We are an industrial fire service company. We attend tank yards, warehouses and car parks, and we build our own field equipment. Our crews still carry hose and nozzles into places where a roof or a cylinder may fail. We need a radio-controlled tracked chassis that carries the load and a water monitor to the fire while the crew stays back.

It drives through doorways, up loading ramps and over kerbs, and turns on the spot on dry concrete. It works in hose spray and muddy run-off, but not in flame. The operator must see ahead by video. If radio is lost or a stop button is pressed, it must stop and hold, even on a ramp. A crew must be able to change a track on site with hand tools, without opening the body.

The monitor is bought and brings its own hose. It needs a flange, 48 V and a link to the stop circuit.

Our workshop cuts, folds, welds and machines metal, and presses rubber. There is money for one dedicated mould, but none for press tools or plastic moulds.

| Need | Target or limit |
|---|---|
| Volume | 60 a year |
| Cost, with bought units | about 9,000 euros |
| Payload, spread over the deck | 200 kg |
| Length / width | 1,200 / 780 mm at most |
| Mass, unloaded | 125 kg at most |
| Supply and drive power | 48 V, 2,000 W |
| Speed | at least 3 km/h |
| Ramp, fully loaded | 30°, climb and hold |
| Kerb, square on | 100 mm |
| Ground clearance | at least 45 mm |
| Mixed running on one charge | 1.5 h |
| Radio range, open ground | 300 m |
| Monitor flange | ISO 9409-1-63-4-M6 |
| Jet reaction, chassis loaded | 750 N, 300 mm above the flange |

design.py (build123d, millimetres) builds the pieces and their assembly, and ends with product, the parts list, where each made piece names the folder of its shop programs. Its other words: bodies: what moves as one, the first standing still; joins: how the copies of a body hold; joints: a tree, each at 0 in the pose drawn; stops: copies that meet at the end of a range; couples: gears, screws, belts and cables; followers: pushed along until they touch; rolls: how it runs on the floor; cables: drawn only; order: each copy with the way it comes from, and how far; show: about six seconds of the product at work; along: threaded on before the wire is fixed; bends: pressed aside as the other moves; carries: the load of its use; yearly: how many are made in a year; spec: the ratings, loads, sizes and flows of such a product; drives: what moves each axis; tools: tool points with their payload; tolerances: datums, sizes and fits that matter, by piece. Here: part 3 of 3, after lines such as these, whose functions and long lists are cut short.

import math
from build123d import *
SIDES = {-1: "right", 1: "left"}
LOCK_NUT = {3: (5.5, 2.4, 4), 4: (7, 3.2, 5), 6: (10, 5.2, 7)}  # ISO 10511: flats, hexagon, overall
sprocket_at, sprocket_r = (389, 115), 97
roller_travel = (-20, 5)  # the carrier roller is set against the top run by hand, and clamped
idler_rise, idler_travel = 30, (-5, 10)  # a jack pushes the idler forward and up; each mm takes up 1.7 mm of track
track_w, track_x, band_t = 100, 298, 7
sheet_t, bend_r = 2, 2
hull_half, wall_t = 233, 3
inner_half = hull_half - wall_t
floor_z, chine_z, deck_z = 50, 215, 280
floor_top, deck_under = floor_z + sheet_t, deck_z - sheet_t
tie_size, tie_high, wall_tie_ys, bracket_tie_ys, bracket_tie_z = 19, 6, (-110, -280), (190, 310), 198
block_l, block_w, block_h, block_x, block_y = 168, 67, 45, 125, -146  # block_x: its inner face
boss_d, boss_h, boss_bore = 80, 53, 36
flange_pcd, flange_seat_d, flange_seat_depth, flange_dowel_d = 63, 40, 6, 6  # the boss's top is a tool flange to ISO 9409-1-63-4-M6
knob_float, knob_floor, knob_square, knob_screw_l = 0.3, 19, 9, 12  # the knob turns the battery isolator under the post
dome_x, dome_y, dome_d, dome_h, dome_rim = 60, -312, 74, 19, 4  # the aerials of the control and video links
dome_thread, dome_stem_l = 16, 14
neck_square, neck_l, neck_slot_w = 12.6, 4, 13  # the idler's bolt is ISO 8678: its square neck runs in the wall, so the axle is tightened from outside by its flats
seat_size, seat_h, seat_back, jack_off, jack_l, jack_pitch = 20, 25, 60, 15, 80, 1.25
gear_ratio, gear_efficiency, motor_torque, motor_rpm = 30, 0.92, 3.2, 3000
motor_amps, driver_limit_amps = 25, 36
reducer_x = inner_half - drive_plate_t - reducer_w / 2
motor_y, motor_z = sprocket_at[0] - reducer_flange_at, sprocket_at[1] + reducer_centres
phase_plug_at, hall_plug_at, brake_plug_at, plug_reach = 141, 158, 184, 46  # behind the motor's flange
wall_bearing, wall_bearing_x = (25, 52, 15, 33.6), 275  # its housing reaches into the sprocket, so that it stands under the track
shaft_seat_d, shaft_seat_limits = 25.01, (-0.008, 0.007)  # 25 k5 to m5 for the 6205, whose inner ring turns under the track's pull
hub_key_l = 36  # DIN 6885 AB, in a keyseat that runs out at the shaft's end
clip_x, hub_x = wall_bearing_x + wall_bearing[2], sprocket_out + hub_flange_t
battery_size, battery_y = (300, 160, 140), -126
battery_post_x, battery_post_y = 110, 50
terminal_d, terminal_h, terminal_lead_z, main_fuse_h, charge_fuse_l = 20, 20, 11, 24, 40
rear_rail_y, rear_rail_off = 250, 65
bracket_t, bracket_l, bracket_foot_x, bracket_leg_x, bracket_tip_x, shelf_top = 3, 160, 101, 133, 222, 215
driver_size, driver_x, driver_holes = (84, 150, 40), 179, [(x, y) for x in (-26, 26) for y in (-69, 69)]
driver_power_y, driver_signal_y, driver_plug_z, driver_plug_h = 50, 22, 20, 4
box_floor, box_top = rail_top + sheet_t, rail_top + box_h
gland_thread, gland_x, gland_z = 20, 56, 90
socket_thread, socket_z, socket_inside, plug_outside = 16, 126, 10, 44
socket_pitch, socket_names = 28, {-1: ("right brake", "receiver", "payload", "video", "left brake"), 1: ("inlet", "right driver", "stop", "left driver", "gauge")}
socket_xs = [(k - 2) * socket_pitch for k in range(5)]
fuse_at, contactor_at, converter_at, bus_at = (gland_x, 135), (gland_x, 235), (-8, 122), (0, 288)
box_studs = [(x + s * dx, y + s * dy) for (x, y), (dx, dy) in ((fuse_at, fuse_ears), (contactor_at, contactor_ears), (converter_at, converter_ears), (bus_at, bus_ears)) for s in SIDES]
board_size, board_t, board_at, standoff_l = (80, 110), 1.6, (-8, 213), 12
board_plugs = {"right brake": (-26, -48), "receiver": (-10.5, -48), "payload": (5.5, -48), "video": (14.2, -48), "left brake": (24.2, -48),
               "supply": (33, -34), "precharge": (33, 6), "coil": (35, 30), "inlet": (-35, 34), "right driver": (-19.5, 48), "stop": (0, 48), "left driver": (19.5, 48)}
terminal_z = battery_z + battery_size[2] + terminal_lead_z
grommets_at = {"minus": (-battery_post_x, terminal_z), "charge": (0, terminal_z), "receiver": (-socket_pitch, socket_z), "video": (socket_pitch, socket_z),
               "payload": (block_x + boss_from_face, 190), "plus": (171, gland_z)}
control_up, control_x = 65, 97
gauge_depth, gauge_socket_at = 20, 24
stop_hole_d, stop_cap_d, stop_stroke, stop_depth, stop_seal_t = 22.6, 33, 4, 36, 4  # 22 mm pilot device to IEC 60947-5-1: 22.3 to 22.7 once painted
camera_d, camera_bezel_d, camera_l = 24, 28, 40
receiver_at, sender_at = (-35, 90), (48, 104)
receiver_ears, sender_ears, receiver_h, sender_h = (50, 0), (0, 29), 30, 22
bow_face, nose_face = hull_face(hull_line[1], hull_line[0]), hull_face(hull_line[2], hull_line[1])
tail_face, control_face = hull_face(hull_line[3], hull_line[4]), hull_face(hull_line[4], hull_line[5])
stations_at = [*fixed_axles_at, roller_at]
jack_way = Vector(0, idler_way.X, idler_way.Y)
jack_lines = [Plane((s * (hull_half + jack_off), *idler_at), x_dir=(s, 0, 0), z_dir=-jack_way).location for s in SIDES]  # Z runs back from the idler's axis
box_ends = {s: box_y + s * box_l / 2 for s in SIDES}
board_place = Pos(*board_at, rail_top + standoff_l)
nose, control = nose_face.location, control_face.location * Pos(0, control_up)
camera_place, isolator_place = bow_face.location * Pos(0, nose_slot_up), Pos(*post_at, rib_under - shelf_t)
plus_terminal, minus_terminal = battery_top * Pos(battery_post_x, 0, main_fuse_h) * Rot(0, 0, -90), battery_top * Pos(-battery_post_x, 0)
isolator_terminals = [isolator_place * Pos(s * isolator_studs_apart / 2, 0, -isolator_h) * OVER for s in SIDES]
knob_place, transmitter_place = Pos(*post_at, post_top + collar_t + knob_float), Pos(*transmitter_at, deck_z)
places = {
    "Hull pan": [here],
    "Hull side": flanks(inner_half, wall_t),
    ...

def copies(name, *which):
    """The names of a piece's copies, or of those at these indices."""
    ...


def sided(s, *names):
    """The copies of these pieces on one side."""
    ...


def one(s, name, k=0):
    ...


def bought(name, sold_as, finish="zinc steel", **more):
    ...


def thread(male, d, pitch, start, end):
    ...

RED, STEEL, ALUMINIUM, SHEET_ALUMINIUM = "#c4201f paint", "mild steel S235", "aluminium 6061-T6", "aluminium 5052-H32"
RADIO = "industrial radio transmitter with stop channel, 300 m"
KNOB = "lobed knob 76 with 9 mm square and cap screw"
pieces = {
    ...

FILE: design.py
    **bought("Charging inlet", "charging socket 60 V 10 A with drive-inhibit pin and dust cap, IP67", "#26292b plastic", material="PA6 V0", grams=25),
    **bought("Knob", KNOB, "#2c2e31 plastic", material="PA6-GF30", grams=60),
    **bought("Knob screw", KNOB, "#d9cfa4 zinc steel", material=STEEL, grams=35, threads=[thread(True, 5, 0.8, (0, 0, 0), (0, 0, -knob_screw_l))]),
    **bought("Transmitter case", RADIO, "#2f3f31 plastic", material="PA6-GF30", grams=1300),
    **bought("Transmitter aerial", RADIO, "black plastic", material="TPU", grams=25),
    **bought("Transmitter stick", RADIO, "black plastic", material="PA6", grams=40),
    **bought("Transmitter stop collar", RADIO, "yellow plastic", material="PA6", grams=10),
    **bought("Transmitter stop", RADIO, "red plastic", material="PA6", grams=10),
    **bought("Video screen", "portable 7-inch video screen with battery and receiver to suit the video transmitter", "black plastic", material="ABS", grams=700),
    **bought("Load plate", "self-adhesive aluminium sign 100 x 30 x 1, printed: JET ONLY WITH 160 kg OR MORE ON DECK, CENTRED AND LASHED, ON LEVEL GROUND", "yellow paint", material=ALUMINIUM),
    **bought("Wheel bearing inner", "BEARING 6202", "steel"),
    **bought("Wheel bearing outer", "BEARING 6202", "steel"),
    **bought("Wall bearing inner", "BEARING 6205", "steel"),
    **bought("Wall bearing outer", "BEARING 6205", "steel"),
    **bought("Circlip", "circlip DIN 472 52 x 2", "blackened steel", material="spring steel", flexible=True),
    **bought("Key", "parallel key DIN 6885 A 8 x 7 x 50", "steel", material="steel C45"),
    **bought("Hub key", f"parallel key DIN 6885 AB 8 x 7 x {hub_key_l}", "steel", material="steel C45"),
    **bought("Aerial nut", "panel nut M16 x 1.5", material=STEEL, threads=[thread(False, dome_thread, 1.5, (0, 0, 0), (0, 0, 5))]),
    **bought("Track cord", "rubberised aramid cord 1 mm, 600 N, wound endless", "black rubber", material="fabric", grams=220, flexible=True),
    **bought("Grommet", "rubber grommet 18 x 24", "black rubber", material="rubber EPDM"),
    **bought("Gland", "cable gland M20 x 1.5 for 7 to 13 mm, IP68", "grey plastic", material="PA6", threads=[thread(True, gland_thread, 1.5, (0, 0, 0), (0, 0, -8))]),
    **bought("Panel socket", "M12 panel socket with flying leads, coded for its circuit, IP67", "nickel", material="brass C360", grams=18,
             threads=[thread(True, socket_thread, 1.5, (0, 0, 0), (0, 0, -socket_inside)), thread(True, 12, 1, (0, 0, 4), (0, 0, 14))]),
    **bought("Plug", "M12 plug moulded on its lead, coded for its circuit, IP67", "black plastic", material="PA6", grams=14, threads=[thread(False, 12, 1, (0, 0, 5), (0, 0, 14))]),
    **bought("Socket cap", "M12 sealing cap, IP67", "black plastic", material="PA6", threads=[thread(False, 12, 1, (0, 0, 5), (0, 0, 14))]),
    **bought("Cable tie", "cable tie on self-adhesive base 19 x 19", "black plastic", material="PA6"),
    **bought("Seal washer", "bonded seal washer M6, NBR lip", material=STEEL),
    **bought("Lid spacer", "spacer ring 4.3 x 8 x 2", "aluminium", material=ALUMINIUM),
    **bought("Deck shim", "slotted shim 14 x 14 x 2 for M5", "steel", material="stainless steel 304"),
    **bought("Deck screw", "ISO7380 M5x10"),
    **bought("Deck nut", "CLINCH M5"),
    **bought("Driver nut", "CLINCH M4"),
    **bought("Block screw", "ISO4762 M8x45", "blackened steel"),
    **bought("Boss screw", "ISO4762 M6x40"),
    **bought("Plate washer", "ISO7089 M10"),
    **bought("Plate bolt", "ISO4017 M10x25", "#55565a zinc steel"),
    **bought("Axle washer", "ISO7089 M12"),
    **bought("Axle bolt", "ISO4017 M12x25"),
    **bought("Idler bolt", "cup square bolt ISO 8678 M12 x 25, 8.8", material="bolt steel 23MnB4", threads=[thread(True, 12, 1.75, (0, 0, -neck_l), (0, 0, -25))]),
    **bought("Roller bolt", "ISO4017 M12x20"),
    **bought("Jack screw", f"ISO4017 M8x{jack_l}"),
    **bought("Jack nut", "ISO4032 M8"),
    **bought("Motor screw", "ISO4762 M6x20"),
    **bought("Reducer screw", "ISO4762 M8x20"),
    **bought("Housing screw", "ISO4762 M6x20"),
    **bought("Rim bolt", "flanged button screw ISO 7380-2 M6 x 65", material="bolt steel 23MnB4", threads=[thread(True, 6, 1, (0, 0, 0), (0, 0, -65))]),
    **bought("Rim nut", "flanged lock nut DIN 6926 M6", material=STEEL, threads=[thread(False, 6, 1, (0, 0, 0), (0, 0, LOCK_NUT[6][2]))]),
    **bought("Hub screw", "ISO4762 M8x70"),
    **bought("End screw", "ISO7380 M8x20"),
    **bought("Rail screw", "ISO4762 M6x10"),
    **bought("Driver screw", "ISO4762 M4x10"),
    **bought("Lid nut", "CLINCH M4"),
    **bought("Lid screw", "ISO7380 M4x10"),
    **bought("Stud", "STUD M4x12"),
    **bought("Stud nut", "ISO10511 M4"),
    **bought("Standoff", "STANDOFF M3x12"),
    **bought("Board screw", "ISO7380 M3x6"),
    **bought("Isolator screw", "ISO4762 M5x16"),
    **bought("Nose nut", "CLINCH M5"),
    **bought("Nose screw", "ISO7380 M5x8"),
    **bought("Inlet screw", "ISO7380 M3x10", RED),
    **bought("Inlet nut", "ISO10511 M3"),
}

bodies, joints, couples, followers, drives, stops = {"hull": ["Hull pan-1"]}, [], [], [], [], []
station_names = ["wheel 1", "wheel 2", "wheel 3", "wheel 4", "idler", "roller"]


def hinge(name, members, at, axis, on_body="hull", **more):
    bodies[name] = members
    joints.append({"name": name, "type": "hinge", "on": on_body, "moves": name, "at": list(at), "axis": list(axis), **more})


def sliding_axle(name, s, station, fasteners, axis, travel, clamp):
    """An axle that is set along its slots and clamped by its two bolts."""
    k = station_names.index(station)
    bodies[name] = [*fasteners, *[one(s, n, k) for n in ("Axle", "Bearing spacer", "Plate spacer", "Plate washer", "Plate bolt")], *sided(s, "Wheel bearing inner")[2 * k:2 * k + 2]]
    joints.append({"name": name, "type": "slide", "on": "hull", "moves": name, "at": [s * hull_half, *stations_at[k]], "axis": list(axis), "range": list(travel), "holds_by": clamp})


rated_torque = motor_torque * gear_ratio * gear_efficiency
for s, side in SIDES.items():
    sprocket, motor, tension, jack, lock, height = (f"{side} {n}" for n in ("sprocket", "motor", "tension", "jack", "lock nut", "roller height"))
    hinge(sprocket, sided(s, "Sprocket wheel", "Relief disc", "Sprocket disc", "Sprocket hub", "Rim bolt", "Rim nut", "Hub screw", "Sprocket sleeve", "Drive shaft", "Key", "Hub key",
                          "Clamp plate", "End washer", "End screw", "Wall bearing inner", "Reducer wheel"), (s * track_x, *sprocket_at), (1, 0, 0))
    hinge(motor, sided(s, "Motor rotor", "Brake disc", "Reducer pinion"), (s * reducer_x, motor_y, motor_z), (0, 1, 0))
    couples.append({"follows": motor, "drive": sprocket, "ratio": gear_ratio, "between": sided(s, "Reducer pinion", "Reducer wheel"), "unit": True})
    drives.append({"joint": sprocket, "by": sided(s, "Motor stator", "Motor rotor"), "rated": round(rated_torque), "peak": round(rated_torque * driver_limit_amps / motor_amps),
                   "speed": 6 * motor_rpm / gear_ratio, "brake": True})
    # All from outside the hull: the idler's axle is slackened, the jack pushes it into the track, and axle and lock nut are tightened again.
    sliding_axle(tension, s, "idler", sided(s, "Idler bolt"), jack_way, idler_travel, sided(s, "Idler bolt", "Axle doubler"))
    bodies[jack], bodies[lock] = sided(s, "Jack screw"), sided(s, "Jack nut")
    on_thread, turns = {"type": "screw", "at": list(jack_lines[s > 0].position), "pitch": jack_pitch}, [360 * mm / jack_pitch for mm in idler_travel]
    joints += [{"name": jack, "on": "hull", "moves": jack, "axis": list(jack_way), "range": turns, "after": {lock: turns[1]}, "holds_by": sided(s, "Jack nut", "Jack seat"), **on_thread},
               {"name": lock, "on": jack, "moves": lock, "axis": list(-jack_way), "range": [0, turns[1]], **on_thread}]
    followers.append({"joint": tension, "between": [bodies[tension][1], one(s, "Jack screw")], "toward": -1})
    stops += [{"joint": tension, "at": end, "between": [one(s, "Plate bolt", -2), one(s, "Side plate")]} for end in idler_travel]
    sliding_axle(height, s, "roller", [one(s, "Roller bolt"), one(s, "Axle washer", -1)], (0, 0, 1), roller_travel, [one(s, "Axle washer", -1), one(s, "Hull side")])
    stops += [{"joint": height, "at": end, "between": sided(s, "Roller bolt", "Hull side")} for end in roller_travel]
    for k, (name, at, wheel) in enumerate(zip(station_names, stations_at, sided(s, "Road wheel", "Carrier roller"))):
        hinge(f"{side} {name}", [wheel, *[one(s, n, 2 * k + j) for n in ("Bearing cup", "Wheel bearing outer") for j in (0, 1)]], (s * track_x, *at), (1, 0, 0), {"idler": tension, "roller": height}.get(name, "hull"))
        couples.append({"follows": f"{side} {name}", "drive": sprocket, "between": [wheel, one(s, "Sprocket wheel")], "belt": one(s, "Track")})
control_out, nose_out = control_face.z_dir, nose_face.z_dir
bodies["stop button"] = ["Stop button-1"]
joints.append({"name": "stop button", "type": "slide", "on": "hull", "moves": "stop button", "at": list(control.position), "axis": list(-control_out), "range": [0, stop_stroke],
               "holds_by": ["Stop button-1", "Stop switch-1"]})
hinge("main switch", ["Isolator shaft-1", "Knob-1", "Knob screw-1"], knob_place.position, (0, 0, -1), range=[0, 90], holds_by=["Isolator shaft-1", "Isolator-1"])  # off at 0

# MIG fillets inside the hull (a leg of 2 mm under the reducers), round the jack seats, under the deck and round its lashing eyes, TIG on the aluminium box
welds = [*[(n, "Hull pan-1") for n in (*copies("Hull side"), *copies("Drive plate"), *copies("Floor rail"), "Bulkhead-1")],
         *[(n, one(s, "Hull side")) for s in SIDES for n in (*sided(s, "Axle doubler", "Drive plate", "Jack seat"), *copies("Cross rib"), "Bulkhead-1")],
         *[("Block pad-1", n) for n in (*copies("Cross rib"), one(1, "Hull side"))],
         ("Post shelf-1", "Cross rib-2"), ("Post-1", "Post shelf-1"), *[(n, "Deck-1") for n in copies("Deck rib") + copies("Short rib") + copies("Lashing eye")], *[(n, "Box shell-1") for n in copies("Box end")]]
wheels = [w for s in SIDES for w in sided(s, "Road wheel", "Carrier roller")]
presses = [*[(n, wheels[k // 2]) for k, n in enumerate(copies("Bearing cup"))], *zip(copies("Wheel bearing outer"), copies("Bearing cup")), *zip(copies("Wall bearing outer"), copies("Bearing housing")),
           *zip(copies("Wall bearing inner"), copies("Drive shaft")),
           *[(n, one(s, sheet)) for s in SIDES for nut, sheet in (("Deck nut", "Hull side"), ("Driver nut", "Driver bracket")) for n in sided(s, nut)],
           *[(n, "Box shell-1") for n in (*copies("Stud")[:len(box_studs)], *copies("Standoff"), *copies("Lid nut"))],
           *[(n, "Radio plate-1") for n in (*copies("Stud")[len(box_studs):], *copies("Nose nut"))],
           *[(n, plate) for s in SIDES for n in sided(s, "Sprocket sleeve") for plate in sided(s, "Relief disc", "Sprocket wheel", "Sprocket disc")],
           *zip(copies("Terminal boot"), ("Main fuse-1", "Battery-1", "Isolator-1", "Isolator-1"))]
snaps = [("Gauge-1", "Hull pan-1"), *zip(copies("Circlip"), copies("Bearing housing")), *[(n, "Bulkhead-1") for n in copies("Grommet")]]
tied_to = [*[one(s, "Hull side") for s in SIDES for _ in wall_tie_ys], *["Driver bracket-1" for _ in bracket_tie_ys]]
# Every screw in a tapped hole is set with removable thread lock, which is not listed as a join
glued = [("Post collar-1", "Post-1"), ("Battery cushion-1", "Battery tray-1"), ("Load plate-1", "Deck block-1"), *zip(copies("Cable tie"), tied_to)]  # cushion, load plate and tie bases are self-adhesive
joins = [[*pair, how] for how, pairs in (("weld", welds), ("press", presses), ("snap", snaps), ("glue", glued), ("overmould", zip(copies("Track"), copies("Track cord"))),
                                         ("rests", [("Transmitter case-1", "Deck-1"), ("Video screen-1", "Deck-1")])) for pair in pairs]


# ---- Order of assembly

def put(names, way=None, travel=40):
    step = {"put": [names] if isinstance(names, str) else list(names)}
    return step | {"from": list(way), "travel": travel} if way is not None else step


def group(name, *steps):
    return {"group": name, "steps": list(steps)}


ABOVE, BELOW, FORE, AFT = (0, 0, 1), (0, 0, -1), (0, -1, 0), (0, 1, 0)


def hull_steps():
    steps = [put("Hull pan-1"), put(copies("Floor rail"), ABOVE, 260)]
    for s, side in SIDES.items():
        steps += [group(f"{side} wall", put(sided(s, "Hull side")), put(sided(s, "Deck nut", "Axle doubler", "Drive plate"), (-s, 0, 0)), put(sided(s, "Jack seat"), (s, 0, 0))),
                  put(f"@{side} wall", (s, 0, 0))]
    return [*steps, put("Bulkhead-1", ABOVE, 260), put("Cross rib-1", ABOVE),
            group("post rib", put("Post shelf-1"), put("Post-1", ABOVE), put("Cross rib-2", ABOVE)), put("@post rib", ABOVE), put("Block pad-1", ABOVE),
            put("Post collar-1", ABOVE)]


def panel_steps():
    radio = slice(len(box_studs), None)
    return [put(["Stop switch-1", "Stop button-1", "Stop seal-1"], control_out, 50), put("Stop nut-1", -control_out, 40), put(["Gauge-1", "Charging inlet-1"], control_out),
            put(copies("Inlet screw"), control_out, 15), put(copies("Inlet nut"), -control_out, 10), put("Camera-1", FORE, 50), put("Camera nut-1", AFT, 45),
            group("radio", put("Radio plate-1"), put(copies("Stud")[radio], nose_out, 15), put(copies("Nose nut"), -nose_out, 10), put(["Receiver-1", "Video sender-1"], -nose_out, 20),
                  put(copies("Stud nut")[radio], -nose_out, 15)),
            {"put": ["@radio"], "path": [list(-nose_out * 70), [0, 0, 250]]}, put(copies("Nose screw"), nose_out, 15),
            put(copies("Grommet"), AFT, 20), put(copies("Panel socket")[-1], ABOVE, 20), put("Socket cap-1", ABOVE, 15),
            group("isolator", put(["Isolator-1", "Isolator shaft-1"]), put(copies("Terminal boot")[2:], BELOW, 25)),
            {"put": ["@isolator"], "path": [[0, 0, -90], [-140, -15, 0], [0, 0, 220]]}, put(copies("Isolator screw"), ABOVE, 20)]


def drive_steps(s, side):
    out, inside, over_key = (s, 0, 0), (-s, 0, 0), places["Drive shaft"][s > 0].x_axis.direction
    return [group(f"{side} gear motor", put(sided(s, "Reducer case", "Reducer wheel", "Reducer pinion")), put(sided(s, "Motor stator", "Motor rotor", "Brake magnet", "Brake disc"), FORE, 60),
                  put(sided(s, "Motor screw"), FORE, 220)),
            {"put": [f"@{side} gear motor"], "path": [[-s * 5, 0, 0], [0, 0, 20], [-s * 45, 0, 0], [0, -60, 0], [0, 0, 260]]}, put(sided(s, "Reducer screw"), out),
            group(f"{side} shaft", put(sided(s, "Drive shaft")), put(sided(s, "Wall bearing outer", "Wall bearing inner"), out, 60), put(one(s, "Key"), over_key, 15)),
            group(f"{side} wall bearing", put(sided(s, "Bearing housing")), put(f"@{side} shaft", out, 170), put(sided(s, "Circlip"), out, 45)),
            put(f"@{side} wall bearing", out, 110), put(sided(s, "Housing screw"), out, 100), put(sided(s, "Hub key"), out),
            group(f"{side} plates", put(sided(s, "Relief disc")), put(sided(s, "Sprocket sleeve"), out, 60), put(sided(s, "Sprocket wheel"), out, 60), put(sided(s, "Sprocket disc"), out),
                  put(sided(s, "Rim bolt"), out, 75), put(sided(s, "Rim nut"), inside, 20)),
            group(f"{side} sprocket", put(sided(s, "Sprocket hub")), put(f"@{side} plates", inside, 70), put(sided(s, "Clamp plate"), inside, 15), put(sided(s, "Hub screw"), inside, 80)),
            put(f"@{side} sprocket", out, 90), put(sided(s, "End washer"), out, 15), put(sided(s, "End screw"), out, 30)]


def from_inside(s):
    return [[-s * 140, 0, 0], [0, 30, 0], [0, 0, 260]]


def jack_steps(s, side):
    return [group(f"{side} jack", put(sided(s, "Jack screw")), put(sided(s, "Jack nut"), jack_way, 70)), put(f"@{side} jack", -jack_way, 65)]


def running_gear_steps(s, side):
    """The track is hung slack over the sprocket. Each wheel goes into the loop on its axle, is set onto the lugs and is bolted from inside; the jack comes last and tightens the track."""
    out, inside = (s, 0, 0), (-s, 0, 0)
    steps = [{"put": sided(s, n), "in_place": "wound"} for n in ("Track cord", "Track")]  # hung on by hand, as an endless band
    off_lugs = [[0, 0, 15], [0, 0, 15], [0, 0, 15], [0, 9, 15], [0, 24, -14], [0, 0, -20]]
    cups, inner, outer = (sided(s, n) for n in ("Bearing cup", "Wheel bearing inner", "Wheel bearing outer"))
    washers = sided(s, "Axle washer")
    fasteners = [*zip(washers, sided(s, "Axle bolt")), sided(s, "Idler bolt"), (washers[-1], one(s, "Roller bolt"))]
    for k, (name, wheel) in enumerate(zip(station_names, sided(s, "Road wheel", "Carrier roller"))):
        steps += [group(f"{side} {name}", put(wheel), put(cups[2 * k], inside, 20), put(cups[2 * k + 1], out, 20), put([outer[2 * k], inner[2 * k]], inside, 20),
                        put(one(s, "Bearing spacer", k), out, 60), put([outer[2 * k + 1], inner[2 * k + 1]], out, 20), put(one(s, "Axle", k), inside, 90)),
                  {"put": [f"@{side} {name}"], "path": [off_lugs[k], [s * 130, 0, 0]]}, *[{"put": [n], "path": from_inside(s)} for n in fasteners[k]]]
    return [*steps, *jack_steps(s, side), put(sided(s, "Plate spacer"), out, 30), put(sided(s, "Side plate"), out), put(sided(s, "Plate washer"), out, 10), put(sided(s, "Plate bolt"), out)]


def electrics_steps():
    studs, screws, ties = slice(len(box_studs)), copies("Rail screw"), copies("Cable tie")
    ends = [(copies("Gland")[2 * k:2 * k + 2] + copies("Panel socket")[5 * k:5 * k + 5], copies("Plug")[5 * k:5 * k + 5], way) for k, way in enumerate((FORE, AFT))]
    under_pad = [[0, 0, 25], [-40, 0, 0], [0, 0, 240]]
    return [*[{"put": [n], "path": [[-math.copysign(200, spot.position.X), 0, 0], [0, -15, 0], [0, 0, 200]]} for n, spot in zip(ties[:4], places["Cable tie"])],
            *[step for s, side in SIDES.items() for step in (group(f"{side} bracket", put(sided(s, "Driver bracket")), put(sided(s, "Driver nut"), BELOW, 10)), put(f"@{side} bracket", ABOVE, 240))],
            put(screws[8:12], ABOVE, 20), put(ties[4:], (1, 0, 0), 15), put(copies("Motor driver"), ABOVE, 90), put(copies("Driver screw"), ABOVE, 20),
            group("box", put("Box shell-1"), put("Box end-1", FORE), put("Box end-2", AFT), put(copies("Stud")[studs] + copies("Standoff") + copies("Lid nut"), BELOW, 15),
                  put(["Fuse holder-1", "Contactor-1", "Converter-1", "Bus block-1"], ABOVE, 100), put(copies("Stud nut")[studs], ABOVE, 15),
                  put("Control board-1", ABOVE, 100), put(copies("Board screw"), ABOVE, 15), *[put(fittings, way, 15) for fittings, _, way in ends]),
            put("@box", ABOVE, 260), put(copies("Seal washer"), ABOVE, 20), put(screws[12:], ABOVE, 20),
            put("Box gasket-1", ABOVE, 160), put(copies("Lid spacer"), ABOVE, 20), put("Box lid-1", ABOVE, 160), put(copies("Lid screw"), ABOVE, 20),
            *[put(plugs, way, 12) for _, plugs, way in ends],
            {"put": ["Battery tray-1"], "path": under_pad}, put(screws[:4], ABOVE, 20), *[{"put": [n], "path": under_pad} for n in ("Battery cushion-1", "Battery-1")],
            put(copies("Battery strap"), ABOVE, 260), put(screws[4:8], ABOVE, 20), put("Charge fuse-1", AFT, 12),
            {"put": ["Main fuse-1"], "path": [[0, 0, 21], [-10, 0, 0], [0, 0, 60]]}, put(copies("Terminal boot")[:2], ABOVE, 25)]


def deck_steps():
    return [group("deck", put("Deck-1"), put(copies("Deck rib") + copies("Short rib"), BELOW), put(copies("Lashing eye"), ABOVE), put(copies("Dome aerial"), ABOVE), put(copies("Aerial nut"), BELOW)),
            put("@deck", ABOVE, 80), *[{"put": sided(s, "Deck shim"), "path": [[0, 0, -16], [s * 7, 0, 0], [0, 0, 70]]} for s in SIDES],
            *[put(sided(s, "Deck screw"), (s, 0, 0), 12) for s in SIDES],
            group("block", put("Deck block-1"), put("Monitor boss-1", ABOVE), put(copies("Boss screw"), BELOW, 60), put("Load plate-1", (-1, 0, 0), 15)), put("@block", ABOVE), put(copies("Block screw"), ABOVE, 70),
            put("Knob-1", ABOVE), put("Knob screw-1", ABOVE, 20), put([f"{n}-1" for n in places if n.startswith("Transmitter")], ABOVE), put("Video screen-1", ABOVE)]


order = [*hull_steps(), *panel_steps(), *[step for s, side in SIDES.items() for step in drive_steps(s, side)],
         *[step for s, side in SIDES.items() for step in running_gear_steps(s, side)], *electrics_steps(), *deck_steps()]


# ---- Wiring

def lead(d, colour, *corners):
    """A cable along these corners, bent at a little over three diameters."""
    spots = [Vector(c) for c in corners]
    ways = [(b - a).normalized() for a, b in zip(spots, spots[1:])]
    through = [(spots[0], ways[0])]
    for spot, before, after in zip(spots[1:], ways, ways[1:]):
        short = 3.1 * d * math.tan(math.radians(before.get_angle(after)) / 2)
        through += [(spot - before * short, before), (spot + after * short, after)]
    through.append((spots[-1], ways[-1]))
    return {"d": d, "finish": f"{colour} rubber", "through": [["hull", [round(v, 2) for v in p], [round(v, 4) for v in way]] for p, way in through]}


def on_board(name, z=socket_z, dy=0):
    """The last two corners of a lead that drops from this height into a socket of the control board."""
    x, y, top = (board_place * Pos(*board_plugs[name], board_t)).position
    return (x, y + dy, z), (x, y + dy, top)


def at_socket(name, *ways, dx=0):
    """Places on the axis of a socket of the box, so far out from its seat."""
    s = next(s for s in SIDES if name in socket_names[s])
    return [(socket_xs[socket_names[s].index(name)] + dx, box_ends[s] + s * way, socket_z) for way in ways]


def from_plug(name):
    """The first two corners of the cable that is moulded into a plug."""
    return at_socket(name, plug_outside, plug_outside + 19)


def flying_lead(name, dx=0):
    """From a socket of the box to its own size of plug on the control board."""
    start, over = at_socket(name, -socket_inside, -28, dx=dx), on_board(name)
    return lead(4, "grey", *start, (over[0][0], over[0][1] + math.copysign(22, start[0][1] - over[0][1]), socket_z), *over)


def normal_to(place, x, y, z, off):
    """The last two corners of a cable that meets a panel part from inside."""
    return (place * Pos(x, y, z - off)).position, (place * Pos(x, y, z)).position


def from_boot(place, way):
    """The first two corners of a cable that leaves a terminal through its boot."""
    return [(place * Pos(0, y, terminal_lead_z)).position for y in (5, way)]


def track_cables(s, side):
    plug_x, driver_face, driver_z = s * (reducer_x - plug_reach), s * (driver_x - driver_size[0] / 2 - driver_plug_h), shelf_top + driver_plug_z
    motor_leads = [lead(d, "black", (plug_x, motor_y - behind, motor_z), (s * x, motor_y - behind, motor_z), (s * x, rear_rail_y - y, driver_z), (driver_face, rear_rail_y - y, driver_z))
                   for d, behind, x, y in ((10, phase_plug_at, 85, driver_power_y), (5, hall_plug_at, 45, driver_signal_y))]
    supply_y, command_y, brake_y = rear_rail_y + driver_power_y, rear_rail_y + driver_signal_y, motor_y - brake_plug_at
    command, brake = from_plug(f"{side} driver"), from_plug(f"{side} brake")
    return [*motor_leads,
            lead(12.5, "black", (driver_face, supply_y, driver_z), (s * 90, supply_y, driver_z), (s * 90, 418, 180), (s * gland_x, 418, gland_z), (s * gland_x, bus_at[1] + 11, gland_z)),
            lead(5, "grey", *command, (*command[1][:2], driver_z), (command[1][0], command_y, driver_z), (driver_face, command_y, driver_z)),
            lead(5, "grey", *brake, (*brake[1][:2], motor_z), (brake[1][0], brake_y, motor_z), (plug_x, brake_y, motor_z))]


def radio_cables(s, name, at, h, loop):
    """The radio's cable runs along the wall, clear of the battery. Its aerial's lead has a loop that lets the deck be lifted and the lead unplugged."""
    start, wall_x, top = from_plug(name)[0], s * (inner_half - tie_high), -2 * sheet_t - h
    stem = Vector(s * dome_x, dome_y, deck_z - dome_stem_l)
    return [lead(5, "grey", start, (start[0], -25, socket_z), (wall_x, -25, socket_z), (wall_x, wall_tie_ys[1] - 25, socket_z), *normal_to(nose, at[0], at[1] - 10, top, 45)),
            lead(3, "black", stem, stem - Vector(0, 0, 26), *[(s * x, y, stem.Z - 26) for x, y in loop], *normal_to(nose, at[0] + s * 10, at[1] + 12, top, 50))]


aerial_loop = [(100, -350), (190, -370), (190, -420)]
drop_y, plus_x, charge_x = 28, grommets_at["plus"][0], bracket_t + tie_high - bracket_leg_x
converter_top, tower_top, tap_top, tap_y = box_floor + 24, box_floor + 36, box_floor + 30, fuse_at[1] + 14
to_switch, switch_in, switch_out = from_boot(plus_terminal, 90), from_boot(isolator_terminals[1], 50), from_boot(isolator_terminals[0], 45)
payload_x, payload_z = grommets_at["payload"]
supply_in, coil_out = on_board("supply", 98), on_board("coil", 105)

# 48 V rail: 30 Ah pack with a 100 A management board > 80 A fuse on its plus post > isolator, turned by the knob on the deck > contactor > bus block, on 16 mm2. With the knob off, nothing draws on the pack.
# Drivers: a 2 x 6 mm2 silicone cable from the block to each, 25 A rated and set to a limit of 36 A; a 3 x 4 mm2 phase cable and a 5-core Hall cable to its motor; speed, direction, enable and ready to the board.
# Taps, each fused where it leaves the heavy lead: 5 A ahead of the contactor for converter and precharge; on the block 10 A for the monitor's socket, 2 A for the precharge and 1 A for the gauge.
# Precharge: a relay on the board fills the drivers through 47 ohm (1.2 A at most). The contactor closes once the bus is within 5 V of the pack, and a bus that stays up when it is open bars the next start.
# Charging: inlet > 15 A fuse and blocking diode on the pack's own socket, so the inlet's pins are dead; the charger's plug bridges a third pin, which bars driving.
# 12 V rail, 5 A: converter > 4 A fuse on the board > 5 V regulator for the processor (0.1 A); > 1 A fuse > receiver, video sender and camera (0.5 A); > 3 A fuse > stop circuit.
# Stop circuit: both contacts of the button, then the receiver's two relays, which open on the transmitter's stop or on loss of radio and close only on its start key. It feeds the contactor coil (0.3 A),
# the precharge relay, both brakes (0.9 A each) and the drivers' enable, so it cuts the drives and drops the brakes without the processor. The brakes lift only while both drivers report ready.
# Monitor: its lead is plugged in before the block is screwed down; the socket gives 48 V, the receiver's spare channels and the stop circuit. Its water comes by its own hose.
# Each lead is one line for all its cores. Outside the box its plug is drawn; at the units it ends at the face of their terminal or socket
cables = [
    lead(8, "red", *to_switch, (to_switch[1].X, -140, switch_in[1].Z), (to_switch[1].X, -210, switch_in[1].Z), *switch_in[::-1]),
    lead(8, "red", *switch_out, (plus_x, -225, gland_z), (plus_x, drop_y, gland_z), (gland_x, drop_y, gland_z), (gland_x, fuse_at[1] - 18, gland_z)),
    lead(8, "red", (gland_x, fuse_at[1] + 18, gland_z), (gland_x, contactor_at[1] - 23.5, gland_z)),
    lead(8, "red", (gland_x, contactor_at[1] + 23.5, gland_z), (gland_x, bus_at[1] - 11, gland_z)),
    lead(8, "black", *from_boot(minus_terminal, drop_y - battery_y - battery_post_y), (-battery_post_x, drop_y, gland_z), (-gland_x, drop_y, gland_z), (-gland_x, bus_at[1] - 11, gland_z)),
    lead(2.5, "red", (gland_x - 2, tap_y, tap_top), (gland_x - 2, tap_y, 108), (12, 130, 108), (12, 130, converter_top)),
    lead(2.5, "black", (-gland_x, bus_at[1], tower_top), (-gland_x, bus_at[1], 110), (-gland_x, 130, 110), (-28, 130, 110), (-28, 130, converter_top)),
    lead(3, "grey", (-4, 140, converter_top), (-4, 140, 98), (supply_in[0][0], 152, 98), *supply_in),
    lead(3, "grey", *coil_out[::-1], (gland_x - 19, *coil_out[0][1:])),
    lead(2.5, "red", (gland_x + 2, tap_y, tap_top), (gland_x + 2, tap_y, 104), (gland_x + 2, 175, 104), *on_board("precharge", 104, -4)),
    lead(2.5, "red", (gland_x + 9, bus_at[1] - 4, tower_top), (gland_x + 9, bus_at[1] - 4, 114), (30, 268, 114), *on_board("precharge", 114, 4)),
    *[flying_lead(name, -3 * (name == "payload")) for s in SIDES for name in socket_names[s] if name in board_plugs],
    lead(4, "black", *at_socket("payload", -socket_inside, -24, dx=3), (6, 118, 138), (gland_x - 10, 160, 138), (gland_x - 10, bus_at[1], 138), (gland_x - 10, bus_at[1], tower_top)),
    lead(3, "grey", *at_socket("gauge", -socket_inside), (gland_x, bus_at[1] + 5, socket_z), (gland_x, bus_at[1] + 5, tower_top)),
    *[cable for s, side in SIDES.items() for cable in track_cables(s, side)],
    lead(5, "grey", *from_plug("stop"), *normal_to(control, 0, 0, -stop_depth, 35)),
    lead(4, "grey", *from_plug("gauge"), (gland_x, from_plug("gauge")[1][1], 190), *normal_to(control, -control_x, 0, -gauge_socket_at, 18)),
    lead(4, "grey", *from_plug("inlet"), (-gland_x, from_plug("inlet")[1][1], 190), *normal_to(control, control_x - 6, 0, -gauge_depth, 20)),
    lead(6, "black", (places["Charge fuse"][0] * Pos(0, 0, charge_fuse_l)).position, (0, 75, terminal_z), (charge_x, 135, bracket_tie_z), (charge_x, 415, bracket_tie_z),
         *normal_to(control, control_x + 6, 0, -gauge_depth, 22)),
    lead(6, "black", *from_plug("payload"), (0, from_plug("payload")[1][1], payload_z), (payload_x, from_plug("payload")[1][1], payload_z), (payload_x, block_y, payload_z),
         (payload_x, block_y, deck_under - socket_inside)),
    *radio_cables(-1, "receiver", receiver_at, receiver_h, aerial_loop),
    *radio_cables(1, "video", sender_at, sender_h, aerial_loop),
    lead(3, "black", *normal_to(camera_place, 0, 0, -camera_l, 30)[::-1], *normal_to(nose, sender_at[0] - 8, sender_at[1] + 12, -2 * sheet_t - sender_h, 25)),
]

payload_kg = 200
jet_newtons, jet_over_boss = 750, 300  # the mount's rating: a monitor of 20 l/s at 7 bar, on a loaded chassis
product = {
    "name": "Tracked firefighting robot chassis",
    "yearly": 60,
    "pieces": pieces,
    "bodies": bodies,
    "joins": joins,
    "joints": joints,
    "stops": stops,
    "couples": couples,
    "followers": followers,
    "bends": [[one(s, "Track cord"), one(s, wheel, -1)] for s in SIDES for wheel in ("Road wheel", "Carrier roller")],  # idler and roller push the loop outward as they are set
    "drives": drives,
    "tools": [{"on": "Deck-1", "at": [0, battery_y, deck_z], "payload_kg": payload_kg}],
    "rolls": {"along": list(FORE), "wheels": [[f"{side} sprocket", one(s, "Sprocket wheel")] for s, side in SIDES.items()], "driven_by": "right sprocket"},
    "carries": [{"on": ["Deck-1"], "newtons": round(9.81 * payload_kg)}],
    "tolerances": {"Drive shaft": {"features": [{"at": [shaft_seat_d / 2, 0, (wall_bearing_x + clip_x) / 2], "size": list(shaft_seat_limits), "ra": 0.8}]}},
    "cables": cables,
    "order": order,
    "show": [{"move": {"main switch": 90}, "seconds": 0.5},
             *[{"move": {f"{side} sprocket": turn for side in SIDES.values()}, "seconds": seconds} for turn, seconds in ((540, 1.8), (720, 1), (0, 2.3))],
             {"move": {"stop button": stop_stroke}, "seconds": 0.5}],
    "spec": {"grams": 98000, "volts": 48, "watts": 2000, "run_hours": 1.5, "mates": [["Monitor boss-1", f"PCD {flange_pcd}"]],
             "loads": [{"on": "Monitor boss-1", "newtons": jet_newtons, "way": list(AFT), "at": list((places["Monitor boss"][0] * Pos(0, 0, boss_h + jet_over_boss)).position)}]},
}
